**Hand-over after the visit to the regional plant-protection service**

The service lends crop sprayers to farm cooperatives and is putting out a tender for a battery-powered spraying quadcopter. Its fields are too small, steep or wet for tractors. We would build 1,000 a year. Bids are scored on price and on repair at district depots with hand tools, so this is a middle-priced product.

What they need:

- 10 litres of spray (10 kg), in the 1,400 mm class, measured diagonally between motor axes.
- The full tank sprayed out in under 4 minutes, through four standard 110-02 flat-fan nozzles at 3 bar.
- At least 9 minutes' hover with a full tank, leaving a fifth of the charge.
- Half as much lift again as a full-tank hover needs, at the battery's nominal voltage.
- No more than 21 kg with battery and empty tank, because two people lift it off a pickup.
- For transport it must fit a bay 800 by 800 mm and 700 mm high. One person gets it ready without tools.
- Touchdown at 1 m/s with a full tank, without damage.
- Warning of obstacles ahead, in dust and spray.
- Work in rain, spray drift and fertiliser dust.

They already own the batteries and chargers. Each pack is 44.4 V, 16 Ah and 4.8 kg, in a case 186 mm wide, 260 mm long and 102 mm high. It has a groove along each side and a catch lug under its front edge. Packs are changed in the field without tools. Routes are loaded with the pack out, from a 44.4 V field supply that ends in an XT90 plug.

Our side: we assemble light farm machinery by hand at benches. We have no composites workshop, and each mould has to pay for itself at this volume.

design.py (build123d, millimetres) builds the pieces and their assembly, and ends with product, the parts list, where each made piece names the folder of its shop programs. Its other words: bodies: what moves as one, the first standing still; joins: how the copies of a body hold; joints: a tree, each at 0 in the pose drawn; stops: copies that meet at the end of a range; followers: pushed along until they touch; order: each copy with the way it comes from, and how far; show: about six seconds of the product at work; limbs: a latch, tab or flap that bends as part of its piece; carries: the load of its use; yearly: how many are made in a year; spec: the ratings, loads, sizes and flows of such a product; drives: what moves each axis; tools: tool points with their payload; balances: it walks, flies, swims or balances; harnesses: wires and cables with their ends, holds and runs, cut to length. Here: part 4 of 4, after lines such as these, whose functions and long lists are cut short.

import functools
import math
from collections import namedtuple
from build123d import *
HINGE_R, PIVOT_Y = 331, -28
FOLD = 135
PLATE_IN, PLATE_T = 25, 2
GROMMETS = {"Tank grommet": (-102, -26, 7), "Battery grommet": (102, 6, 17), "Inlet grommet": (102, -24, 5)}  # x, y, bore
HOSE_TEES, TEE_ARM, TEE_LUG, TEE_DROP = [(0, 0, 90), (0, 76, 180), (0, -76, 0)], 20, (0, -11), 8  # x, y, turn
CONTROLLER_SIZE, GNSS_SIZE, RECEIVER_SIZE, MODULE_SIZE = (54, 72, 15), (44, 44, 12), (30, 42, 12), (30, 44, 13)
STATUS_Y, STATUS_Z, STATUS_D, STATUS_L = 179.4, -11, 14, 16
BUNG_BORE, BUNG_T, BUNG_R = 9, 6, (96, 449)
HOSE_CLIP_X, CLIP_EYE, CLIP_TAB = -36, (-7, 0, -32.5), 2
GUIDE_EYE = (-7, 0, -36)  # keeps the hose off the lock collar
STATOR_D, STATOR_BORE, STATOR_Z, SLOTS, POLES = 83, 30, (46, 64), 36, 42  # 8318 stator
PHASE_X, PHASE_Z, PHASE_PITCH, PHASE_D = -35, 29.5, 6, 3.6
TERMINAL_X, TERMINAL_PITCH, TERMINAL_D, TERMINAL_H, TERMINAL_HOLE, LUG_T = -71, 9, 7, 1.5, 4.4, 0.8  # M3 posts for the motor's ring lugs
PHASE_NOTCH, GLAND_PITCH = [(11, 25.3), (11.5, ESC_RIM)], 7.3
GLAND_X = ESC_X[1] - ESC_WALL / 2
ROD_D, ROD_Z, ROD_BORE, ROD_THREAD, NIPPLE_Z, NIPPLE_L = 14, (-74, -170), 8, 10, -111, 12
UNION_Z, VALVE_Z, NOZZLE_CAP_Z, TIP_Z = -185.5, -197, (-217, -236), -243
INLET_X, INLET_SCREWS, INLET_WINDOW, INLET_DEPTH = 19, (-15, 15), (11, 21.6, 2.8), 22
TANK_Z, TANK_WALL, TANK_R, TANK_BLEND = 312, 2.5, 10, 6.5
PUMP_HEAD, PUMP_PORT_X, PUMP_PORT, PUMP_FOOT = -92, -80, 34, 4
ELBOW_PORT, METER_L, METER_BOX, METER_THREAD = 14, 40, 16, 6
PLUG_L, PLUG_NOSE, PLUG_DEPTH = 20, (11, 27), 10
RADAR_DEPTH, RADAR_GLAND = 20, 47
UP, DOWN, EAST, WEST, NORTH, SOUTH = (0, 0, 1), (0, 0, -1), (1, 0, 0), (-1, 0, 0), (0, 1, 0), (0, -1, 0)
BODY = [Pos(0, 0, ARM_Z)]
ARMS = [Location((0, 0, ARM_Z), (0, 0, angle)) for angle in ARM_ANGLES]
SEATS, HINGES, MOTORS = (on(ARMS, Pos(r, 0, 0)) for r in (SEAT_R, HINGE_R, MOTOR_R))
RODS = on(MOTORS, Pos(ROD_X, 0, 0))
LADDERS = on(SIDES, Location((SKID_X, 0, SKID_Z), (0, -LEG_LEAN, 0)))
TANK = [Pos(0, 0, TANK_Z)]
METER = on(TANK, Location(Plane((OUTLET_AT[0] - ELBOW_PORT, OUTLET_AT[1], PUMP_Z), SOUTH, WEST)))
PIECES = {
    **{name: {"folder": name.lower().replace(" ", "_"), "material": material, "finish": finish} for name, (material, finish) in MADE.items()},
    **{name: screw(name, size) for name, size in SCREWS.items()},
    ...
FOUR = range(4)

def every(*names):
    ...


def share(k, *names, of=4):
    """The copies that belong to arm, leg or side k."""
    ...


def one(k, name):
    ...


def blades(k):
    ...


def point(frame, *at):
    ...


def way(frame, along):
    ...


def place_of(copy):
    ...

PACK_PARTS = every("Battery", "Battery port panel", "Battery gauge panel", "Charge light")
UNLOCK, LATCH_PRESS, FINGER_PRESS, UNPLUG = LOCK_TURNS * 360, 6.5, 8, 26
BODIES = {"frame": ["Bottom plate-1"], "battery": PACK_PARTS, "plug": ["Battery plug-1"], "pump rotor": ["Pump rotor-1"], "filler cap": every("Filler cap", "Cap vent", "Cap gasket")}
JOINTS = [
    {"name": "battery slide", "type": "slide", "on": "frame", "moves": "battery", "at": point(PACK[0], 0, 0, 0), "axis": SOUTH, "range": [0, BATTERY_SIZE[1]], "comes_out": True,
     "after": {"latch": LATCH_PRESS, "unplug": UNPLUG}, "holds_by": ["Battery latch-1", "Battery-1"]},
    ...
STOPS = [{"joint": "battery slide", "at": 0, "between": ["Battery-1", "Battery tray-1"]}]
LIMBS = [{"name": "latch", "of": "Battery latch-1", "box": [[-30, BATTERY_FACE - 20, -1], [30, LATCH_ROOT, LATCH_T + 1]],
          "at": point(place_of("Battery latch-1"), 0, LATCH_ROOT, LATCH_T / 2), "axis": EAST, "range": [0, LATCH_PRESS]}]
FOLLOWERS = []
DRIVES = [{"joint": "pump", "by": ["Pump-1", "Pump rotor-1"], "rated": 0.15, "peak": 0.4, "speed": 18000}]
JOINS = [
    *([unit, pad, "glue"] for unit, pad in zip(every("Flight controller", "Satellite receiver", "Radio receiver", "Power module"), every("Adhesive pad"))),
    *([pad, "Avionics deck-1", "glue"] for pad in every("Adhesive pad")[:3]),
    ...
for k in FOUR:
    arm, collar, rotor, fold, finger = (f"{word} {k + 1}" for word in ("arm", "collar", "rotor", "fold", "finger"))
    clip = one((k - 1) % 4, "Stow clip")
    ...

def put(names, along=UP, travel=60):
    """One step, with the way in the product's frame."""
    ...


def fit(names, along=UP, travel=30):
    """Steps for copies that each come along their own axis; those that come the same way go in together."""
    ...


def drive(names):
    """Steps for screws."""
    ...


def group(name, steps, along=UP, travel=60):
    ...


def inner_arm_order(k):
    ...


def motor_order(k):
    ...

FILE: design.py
def outer_arm_order(k):
    # The bungs are slid onto the drive leads and drawn in with them
    mine = functools.partial(share, k)
    steps = [
        *fit(mine("Outer tube")), *fit(mine("Outer bung"), DOWN, 140), *fit(mine("Outer hinge"), WEST, 60), *fit(mine("Tube rivet")),
        *group(f"lock {k + 1}", [*fit(mine("Lock collar")), *fit(mine("Collar ring"))], way(ARMS[k], EAST), 420),
        *fit(mine("ESC housing"), EAST, 230), *drive(mine("ESC housing screw")), *fit(mine("ESC housing nut")), *fit(mine("Hose clip"), DOWN), *drive(mine("Outer clip screw")),
        *fit(mine("Motor mount"), EAST, 100), *drive(mine("Mount locating screw")), *drive(mine("Mount pinch screw")),
        *group(f"motor {k + 1}", motor_order(k)), *drive(mine("Motor screw")), *fit(mine("End cap")),
    ]
    return [
        *group(f"outer arm {k + 1}", steps, way(ARMS[k], EAST), 50), *drive(mine("Pivot bolt")), *fit(mine("Pivot nut")), *fit(mine("Lamp board")),
        *group(f"controller {k + 1}", [*fit(mine("ESC board")), *fit(mine("Phase terminal"))], UP, 45), *drive(mine("ESC board screw")),
        *fit(mine("Phase grommet")), *drive(mine("Terminal screw")), *fit(mine("ESC gasket")),
        *group(f"lid {k + 1}", [*fit(mine("ESC lid")), *fit(mine("Thermal pad"), DOWN)], UP, 45), *drive(mine("ESC lid screw")), *fit(mine("Lamp lens")),
    ]


def drop_rod_order(k):
    mine = functools.partial(share, k)
    return [
        *fit(mine("Rod bracket"), DOWN), *drive(mine("Rod bracket screw")), *fit(mine("Rod coupling"), DOWN), *fit(mine("Drop rod"), DOWN), *fit(mine("Hose nipple")),
        *group(f"nozzle {k + 1}", [put(mine("Nozzle nut", "Nozzle body", "Nozzle gasket", "Nozzle tip", "Nozzle cap")), put(mine("Rod gasket"))], DOWN, 20),
    ]


def propeller_order(k):
    mine = functools.partial(share, k)
    (lower, upper), washers = mine("Hub plate"), mine("Blade washer")
    steps = [put(lower), *fit(mine("Hub spacer")), put(washers[::2]), put(blades(k)), put(washers[1::2]), put(upper),
             *fit(mine("Blade bolt")), *fit(mine("Blade nut washer")), *fit(mine("Blade nut"))]
    return [*group(f"propeller {k + 1}", steps), *drive(mine("Hub screw"))]


def ladder_order(side):
    mine = functools.partial(share, side, of=2)
    out = way(LADDERS[side], EAST)
    lower, upper = mine("Leg brace")
    holder = [*fit(every("Inlet holder"), DOWN, 470), *drive(every("Holder pinch screw")), *fit(every("Supply inlet")), *drive(every("Inlet screw"))]
    return [
        *fit(mine("Leg"), DOWN, 45), *drive(mine("Leg screw")), *fit(mine("Leg nut"), UP, 10), *([] if side else holder),
        *group(f"upper brace {side + 1}", [put(upper), *fit(mine("Tank hanger"), NORTH, 120), *drive(mine("Hanger pinch screw"))], out, 80),
        *fit(mine("Brace tee")[1::2]), put(lower, out), *fit(mine("Brace tee")[::2]), *drive(mine("Brace tee screw")),
        *fit(mine("Skid tee")[1::2]), put(mine("Skid"), out), *fit(mine("Skid tee")[::2]), *drive(mine("Skid tee screw")), *fit(mine("Skid foot"), DOWN, 50),
    ]


TANK_ORDER = [
    put("Tank-1"), *fit(every("Filler neck", "Outlet boss", "Tank insert")),
    *group("bracket", [put("Radar bracket-1"), *fit(every("Radar nut"))]), *drive(every("Bracket screw")), *fit(every("Radar")), *drive(every("Radar screw")),
    *group("tray", [put("Battery tray-1"), put(every("Latch stud")), put(every("Guide stud"), DOWN), put(every("Battery guide")), *fit(every("Guide nut")),
                    put("Battery latch-1", DOWN), *fit(every("Latch nut"))]),
    put(every("Tray washer")), *drive(every("Tray screw")), put("Outlet gasket-1", DOWN), put("Outlet elbow-1", DOWN), *fit(every("Meter gasket")), *fit(every("Flow meter")),
    put(every("Pump", "Pump rotor"), DOWN), *drive(every("Pump screw")), put("Filler strainer-1"),
    *group("filler cap", [put("Filler cap-1"), put("Cap vent-1"), put("Cap gasket-1", DOWN)], UP, 25),
]
ORDER = [
    put("Body shell-1"), *group("floor", [put("Bottom plate-1"), put(every("Plate nut"))], UP, 70), put(every(*GROMMETS), DOWN, 15),
    put(every("Plate spacer", "Board spacer")), *drive(every("Shell screw", "Spacer screw", "Board lower screw")),
    put(every("Hose tee", "Reducing tee"), DOWN), *drive(every("Hose tee screw")),
    put("Power board-1"), *drive(every("Board upper screw")), put(every("Arm seat"), UP, 70), *drive(every("Seat lower screw")),
    put(every("Leg pillar"), UP, 70), put(every("Leg socket", "Mirrored leg socket"), DOWN), *drive(every("Socket screw")),
    put("Adhesive pad-4"), put("Power module-1"), *fit(every("Status lamp", "Root ring")),
    *(step for k in FOUR for step in inner_arm_order(k)),
    *(step for side in (0, 1) for step in ladder_order(side)),
    *(step for k in FOUR for step in outer_arm_order(k)),
    *group("tank", TANK_ORDER, DOWN, 150), put(every("Tank sleeve"), DOWN), put(every("Tank washer"), DOWN), *drive(every("Tank bolt")), put(every("Tank nut"), UP, 15),
    put("Top plate-1"), *drive(every("Seat upper screw", "Pillar screw")), put("Avionics deck-1"), *drive(every("Deck screw")),
    put(every("Adhesive pad")[:3]), put(every("Flight controller", "Satellite receiver", "Radio receiver")),
    *(step for k in FOUR for step in drop_rod_order(k)),
    put(every("Canopy seal", "Waist seal")), put("Canopy-1"), *drive(every("Canopy screw")),
    *(step for k in FOUR for step in propeller_order(k)),
    put(PACK_PARTS, SOUTH, 300), *fit(every("Battery plug"), UP, PLUG_DEPTH + 2),
]

# ---------------------------------------------------------------- Wiring and hoses
# 44.4 V: battery to power board, 76 A in hover and 190 A for seconds. The pack holds switch, fuse and cut-out.
#   Each speed controller: XT60 and arm harness, 19 A in hover and 47 A for seconds; throttle from the flight controller.
#   Each motor: three phase leads with ring lugs, 20 A in hover, from its speed controller, which finds the rotor's angle without a sensor.
#   Pump: 5 A fuse, XT30, tank feed and pump lead, 1.4 A; speed from the flight controller.
#   Power module: 2 A fuse, diode and XT30. The ground supply inlet feeds it alone, by a fuse and diode of its own, so the inlet is dead in flight.
#   All three fuses break 1500 A. The tank unplugs between the left legs, at one sealed M8 pair for the pump and one for flow meter and radar
# 12 V and 3.3 V: made on each speed controller for its gates, its processor and the lamp (20 mA).
# 5 V, 3 A: power module to flight controller, which feeds both receivers, status lamp, radar and flow meter.
# The flight controller stops the motors on the pilot's command; there are no brakes.
# The boards are lacquered once their leads are on, and the leads are bedded in silicone in the outer bungs

HOVER_A, PHASE_A, PUMP_A, PLUG_Z = 19, 20, 1.4, 6
HEAVY, MAIN, PHASE, LIGHT, FINE = (f"AWG{gauge} silicone" for gauge in (6, 12, 14, 22, 26))
CAN = ("CAN_H", "CAN_L")
TANK_PLUGS, TANK_PLUG_WAY = {"pump": ("M8 4", [-138, -21, 456]), "sensors": ("M8 8", [-138, -36, 456])}, (0.3, 0.3, 0.9)


def end(copy, by, at, out, row=None, **more):
    """A plug, joint or fitting at a point of a piece."""
    frame = place_of(copy)
    return {"on": copy, "by": by, "at": point(frame, *at), "out": way(frame, out), **({"row": way(frame, row)} if row else {}), **more}


def side_socket(copy, size, plug, side, y=0):
    return end(copy, plug, (side * size[0] / 2, y, PLUG_Z), (side, 0, 0), NORTH, after=copy, keyed="label at plug and socket")


def port(pins, side, y, kind="JST GH"):
    return side_socket("Flight controller-1", CONTROLLER_SIZE, f"{kind} {pins}", side, y)


def on_board(copy, ref, out=None):
    return {"board": copy, "ref": ref, **({"out": way(place_of(copy), out)} if out else {})}


def hold(copy, at, along, how="by"):
    return {how: copy, "at": point(place_of(copy), *at), "along": way(place_of(copy), along)}


def grommet(name):
    return hold(f"{name} grommet-1", (0, 0, PLATE_T / 2), UP)


def via(frame, *points):
    return [point(frame, *at) for at in points]


def pair(a, b, size, amps, plus="VBAT"):
    """Both leads of a supply between the pins 1 and 2 of two ends."""
    return [[plus, f"{a}.1", f"{b}.1", size + " red", amps], ["GND", f"{a}.2", f"{b}.2", size + " black", amps]]


def hose(name, after, d, start, finish, run, **holds):
    return {"name": name, "after": after, "ends": {"in": end(start[0], "fitting", *start[1:]), "out": end(finish[0], "fitting", *finish[1:])}, "holds": holds,
            "runs": [["in", *run, "out"]], "cables": [{"kind": f"PU hose {d}x{d - 2} black", "d": d, "from": "in", "to": "out"}]}


def unit_lead(name, unit, socket, nets, amps, length, *points):
    """Four wires from the flight controller to a unit in the body."""
    wires = pair("control", "unit", FINE, amps, "+5V") + [[net, f"control.{n}", f"unit.{n}", f"{FINE} {colour}", 0.01] for n, net, colour in zip((3, 4), nets, ("white", "yellow"))]
    return {"name": name, "after": "Flight controller-1", "ends": {"control": socket, "unit": unit}, "wires": wires,
            "runs": [{"via": ["control", length, *via(BODY[0], *points), "unit"], "cover": "twisted"}]}


def inline(name, other, side, **more):
    """The upper (1) or lower (-1) half of a plug pair where the tank parts from the airframe."""
    kind, at = TANK_PLUGS[name]
    return {"by": kind, "at": at, "out": [side * v for v in TANK_PLUG_WAY], "mates": f"{other}.{name}", **more}


def radar_cable(to):
    cores = zip(("+5V", "GND", *CAN), ("red", "black", "white", "yellow"), (0.4, 0.4, 0.01, 0.01))
    return {"kind": "4x0.14 cable", "d": 4, "from": "sensors", "to": to, "cores": [[net, str(n), str(n), colour, amps] for n, (net, colour, amps) in enumerate(cores, 1)]}


def meter_wires(to):
    return [[net, f"sensors.{n + 4}", f"{to}.{n}", f"{FINE} {colour}", 0.02] for n, net, colour in ((1, "+5V", "red"), (2, "GND", "black"), (3, "FLOW", "yellow"))]


def phase_lead(k, net, n, terminal):
    """A lead of the motor, screwed to its post from above while the lid is off."""
    toward = tuple(Vector(PHASE_X - TERMINAL_X, n * (PHASE_PITCH - TERMINAL_PITCH)).normalized())
    return {"name": f"Motor {k + 1} {net}", "after": one(k, "Phase grommet"),
            "ends": {"motor": end(one(k, "Stator winding"), "lead", (PHASE_X, n * PHASE_PITCH, PHASE_Z - STATOR_Z[0]), WEST),
                     "drive": end(terminal, "ring M3", (0, 0, TERMINAL_H), toward, UP, fitted_in_place=True)},
            "holds": {"gland": hold(one(k, "Phase grommet"), (GLAND_X, n * GLAND_PITCH, PHASE_Z), WEST)},
            "runs": [["motor", 16, "gland", 9.4, "drive"]],
            "wires": [[net, "motor.1", "drive.1", PHASE + " black", PHASE_A]]}


def arm_harnesses(k):
    board, side, far = one(k, "ESC board"), (1, -1, -1, 1)[k], (1, 1, -1, -1)[k]
    guide_r = HINGE_R + HOSE_CLIP_X + GUIDE_EYE[0]
    port_y = far * (5 if side > 0 else 26)
    return [
        {"name": f"Arm {k + 1}", "after": one(k, "Pivot nut"),
         "ends": {"power": on_board("Power board-1", f"J{k + 3}"), "control": port(2, side, port_y), "drive": on_board(board, "J1", DOWN)},
         "holds": {name: hold(bung, (0, 0, BUNG_T / 2), UP) for name, bung in zip(("bung", "outer bung"), share(k, "Cable bung", "Outer bung"))},
         "runs": [["power", 37, "bung"],
                  {"via": ["bung", 389, *via(ARMS[k], (160, -8, -8), (225, 8, 8), (285, -8, -8), (HINGE_R, 8, 8), (372, 0, -11), (410, 0, 11)), "outer bung"], "cover": "braid"},
                  {"via": ["outer bung", 126, *via(ARMS[k], (495, 0, -8), (520, 0, 9)), "drive"], "cover": "braid"},
                  {"via": ["control", 95, *via(BODY[0], (side * 46, far * 30, 26), (side * 56, far * 54, 6)), "bung"], "cover": "twisted"}],
         "wires": [["VBAT", "power.2", "drive.1", MAIN + " red", HOVER_A], ["GND", "power.1", "drive.2", MAIN + " black", HOVER_A],
                   ["THROTTLE", "control.1", "drive.3", FINE + " white", 0.01], ["GND", "control.2", "drive.4", FINE + " black", 0.01]]},
        *(phase_lead(k, net, n, terminal) for net, n, terminal in zip("UVW", (1, 0, -1), share(k, "Phase terminal"))),
        {"name": f"Lamp {k + 1}", "after": one(k, "Pivot nut"),
         "ends": {"drive": on_board(board, "J3", DOWN), "lamp": on_board(one(k, "Lamp board"), "J1", DOWN)},
         "runs": [{"via": ["drive", 272, *via(MOTORS[k], (-142, -4, 12), (-90, 8, -10), (-30, -8, -10)), "lamp"], "cover": "sleeve"}],
         "wires": pair("drive", "lamp", FINE, 0.02, "+12V")},
        hose(f"Nozzle hose {k + 1}", f"@nozzle {k + 1}", 6, (f"Reducing tee-{1 + k // 2}", (-side * far * TEE_ARM, 0, 0), (-side * far, 0, 0)), (one(k, "Hose nipple"), (0, 0, NIPPLE_L), UP),
             [567, *via(ARMS[k], (95, 34 * side * far, -37), (135, 30 * side * far, -38), (185, -10 * side * far, -37), *((guide_r + r, 0, GUIDE_EYE[2] - 1) for r in (-40, -10, 10, 50, 160))), "clip", 108],
             clip=hold(one(k, "Hose clip"), CLIP_EYE, EAST)),
    ]


HARNESSES = [
    *(harness for k in FOUR for harness in arm_harnesses(k)),
    {"name": "Battery leads", "after": "Tank nut-1",
     "ends": {"board": on_board("Power board-1", "J1", UP),
              "pack": {**end("Battery plug-1", "XT90", (0, 0, PLUG_L), UP, NORTH, amps=110, mm2=16, after="Battery plug-1"), "on": "Battery-1", "drawn": "Battery plug-1"}},
     "holds": {"grommet": grommet("Battery")},
     "runs": [["board", 103, [70, 6, 556], "grommet", 240, [106, -25, 478], [108, -80, 468], [126, -130, 454], "pack"]],
     "wires": pair("pack", "board", HEAVY, 4 * HOVER_A)},
    {"name": "Inlet leads", "after": "Tank nut-1",
     "ends": {"board": on_board("Power board-1", "J2", UP), "inlet": end("Supply inlet-1", "lead", (0, 0, -INLET_DEPTH), DOWN, SOUTH, pitch=2)},
     "holds": {"grommet": grommet("Inlet")},
     "runs": [["board", 115, [62, -18, 548], "grommet"], {"via": ["grommet", 120, [128, -28, 474], [156, -52, 461], "inlet"], "cover": "braid"}],
     "wires": pair("inlet", "board", LIGHT, 0.3, "INLET")},
    {"name": "Tank feed", "after": "Power module-1",
     "ends": {"power": on_board("Power board-1", "J7"), "speed": port(2, -1, 12), "flow": port(3, -1, 0), "bus": port(4, -1, -13),
              "pump": inline("pump", "Pump lead", 1, fitted_in_place=True), "sensors": inline("sensors", "Sensor leads", 1, fitted_in_place=True)},
     "holds": {"grommet": grommet("Tank")},
     "runs": [["power", 65, [-88, -12, 536], "grommet"], ["speed", 115, [-60, 0, 560], "grommet"], ["flow", 110, [-60, -8, 560], "grommet"], ["bus", 105, [-62, -20, 560], "grommet"],
              {"via": ["grommet", 49, "pump"], "cover": "sleeve"}, {"via": ["grommet", 46, "sensors"], "cover": "sleeve"}],
     "wires": [["PUMP", "power.2", "pump.1", LIGHT + " red", PUMP_A], ["GND", "power.1", "pump.2", LIGHT + " black", PUMP_A],
               ["SPEED", "speed.1", "pump.3", FINE + " white", 0.01], ["GND", "speed.2", "pump.4", FINE + " black", 0.01], *meter_wires("flow")],
     "cables": [radar_cable("bus")]},
    {"name": "Pump lead", "after": "Tank nut-1",
     "ends": {"pump": inline("pump", "Tank feed", -1), "unit": end("Pump-1", "lead", (PUMP_HEAD, -8, -12), (-0.6, -0.8, 0), UP, pitch=2)},
     "holds": {"leg": hold("Leg-4", (-12.4, 0, 382), (0, -0.7, 0.7), "tie"), "tank": {"by": "tape", **hold("Tank-1", (-98, -97, -44), (0.87, -0.06, -0.49), "on")}},
     "runs": [{"via": ["pump", 65, "leg", 180, [-162, -98, 345], [-152, -99, 292], "tank", 150, [-96, -94, 242], [-98, -60, 205], "unit"], "cover": "sleeve"}],
     "wires": [*pair("pump", "unit", LIGHT, PUMP_A, "PUMP"), ["SPEED", "pump.3", "unit.3", FINE + " white", 0.01], ["GND", "pump.4", "unit.4", FINE + " black", 0.01]]},
    {"name": "Sensor leads", "after": "Tank nut-1",
     "ends": {"sensors": inline("sensors", "Tank feed", -1), "meter": end("Flow meter-1", "lead", (0, METER_BOX, 24), NORTH, EAST, pitch=1.5),
              "radar": end("Radar-1", "mould", (0, RADAR_GLAND, RADAR_DEPTH / 2), (-0.8, 0.6, 0))},
     "holds": {"leg": hold("Leg-4", (-13.2, 0, 394), (0, -0.7, 0.7), "tie"), "fork": {"by": "tape", **hold("Tank-1", (-103, -103, -38), (0.87, -0.06, -0.49), "on")}},
     "runs": [{"via": ["sensors", 43, "leg", 175, [-160, -107, 345], [-148, -108, 300], "fork"], "cover": "sleeve"},
              ["fork", 235, [-62, -150, 268], [-44, -200, 305], [-38, -206, 355], [-18, -196, 384], "radar"],
              {"via": ["fork", 120, [-55, -98, 238], [-24, -82, 236], "meter"], "cover": "sleeve"}],
     "wires": meter_wires("meter"), "cables": [radar_cable("radar")]},
    {"name": "Module supply", "after": "Power module-1",
     "ends": {"power": on_board("Power board-1", "J8"), "module": end("Power module-1", "lead", (0, MODULE_SIZE[1] / 2, PLUG_Z), NORTH, EAST, pitch=3)},
     "runs": [["power", 46, "module"]],
     "wires": [["AVIONICS", "power.2", "module.1", LIGHT + " red", 0.3], ["GND", "power.1", "module.2", LIGHT + " black", 0.3]]},
    unit_lead("Controller supply", side_socket("Power module-1", MODULE_SIZE, "CLIK-Mate 4", 1), port(4, 1, -16, "CLIK-Mate"), ("SCL", "SDA"), 1.8, 155, (50, -30, 30), (44, -70, 5), (36, -115, -16)),
    unit_lead("Satellite lead", side_socket("Satellite receiver-1", GNSS_SIZE, "JST GH 4", 1, -10), port(4, 1, 28), CAN, 0.1, 60, (46, 47, 37)),
    unit_lead("Radio lead", side_socket("Radio receiver-1", RECEIVER_SIZE, "JST GH 4", 1, 10), port(4, 1, -28), ("TX>RX", "RX>TX"), 0.2, 65, (44, -48, 37)),
    unit_lead("Status lead", end("Status lamp-1", "lead", (0, 0, -STATUS_L), DOWN, EAST, pitch=1.5), port(4, 1, 16), ("CLOCK", "DATA"), 0.06, 190, (50, 30, 30), (30, 70, 5), (0, 125, -11)),
    hose("Suction hose", "Tank nut-1", 8, ("Flow meter-1", (0, 0, METER_L), UP), ("Pump-1", (PUMP_PORT_X, -PUMP_PORT, 0), SOUTH), [90, [-66, -62, 200]]),
    hose("Pressure hose", "Tank nut-1", 8, ("Pump-1", (PUMP_PORT_X, PUMP_PORT, 0), NORTH), ("Hose tee-1", (0, TEE_ARM, 0), NORTH),
         [285, [-100, 105, 235], [-140, 125, 312], "leg", 205, [-105, 30, 498]], leg=hold("Leg-3", (-14.2, 0, 410), (0, 0.2, 1), "tie")),
    *(hose(f"Link hose {n}", "Hose tee screw-1", 8, ("Hose tee-1", (side * TEE_ARM, 0, 0), (side, 0, 0)), (f"Reducing tee-{n}", (0, TEE_ARM, 0), NORTH), [36]) for n, side in ((1, 1), (2, -1))),
]
# ---------------------------------------------------------------- The product


def all_arms(word, value):
    return {f"{word} {k + 1}": value for k in FOUR}


product = {
    "name": "Agricultural spraying quadcopter, 10 L",
    "yearly": 1000,
    "pieces": PIECES,
    "bodies": BODIES,
    "joins": JOINS,
    "joints": JOINTS,
    "stops": STOPS,
    "limbs": LIMBS,
    "followers": FOLLOWERS,
    "drives": DRIVES,
    "tools": [{"on": "Tank-1", "at": [0, 0, TANK_Z], "payload_kg": 10}],
    "balances": True,
    "harnesses": HARNESSES,
    "order": ORDER,
    "show": [
        {"move": {**all_arms("rotor", 2160), "pump": 2160}, "seconds": 3, "steady": True},
        {"move": all_arms("collar", UNLOCK), "seconds": 0.6},
        {"move": all_arms("fold", FOLD), "seconds": 1.4},
        {"move": all_arms("fold", 0), "seconds": 1.2},
        {"move": all_arms("collar", 0), "seconds": 0.5},
    ],
    "carries": [{"on": ["Tank-1"], "newtons": 100}],
    "spec": {
        "grams": 16100,  # an estimate from like aircraft, with battery and an empty tank; thrust and currents are worked for 28.7 kg at take-off
        "size": [None, None, 650],
        "volts": 44.4,
        "watts": 3400,  # in hover with a full tank
        "loads": [{"on": one(k, "Motor bell"), "newtons": 140, "way": UP} for k in FOUR],
        "flows": [
            {"of": "water", "bar": 0.02, "in": point(TANK[0], 0, 0, 0), "out": point(METER[0], 0, 0, METER_L - 1), "bore": 6},
            *({"of": "water", "bar": 3, "in": point(frame, 1 - ROD_D / 2 - NIPPLE_L, 0, NIPPLE_Z), "out": point(frame, 0, 0, TIP_Z + 5), "bore": 2.5} for frame in RODS),
        ],
    },
}
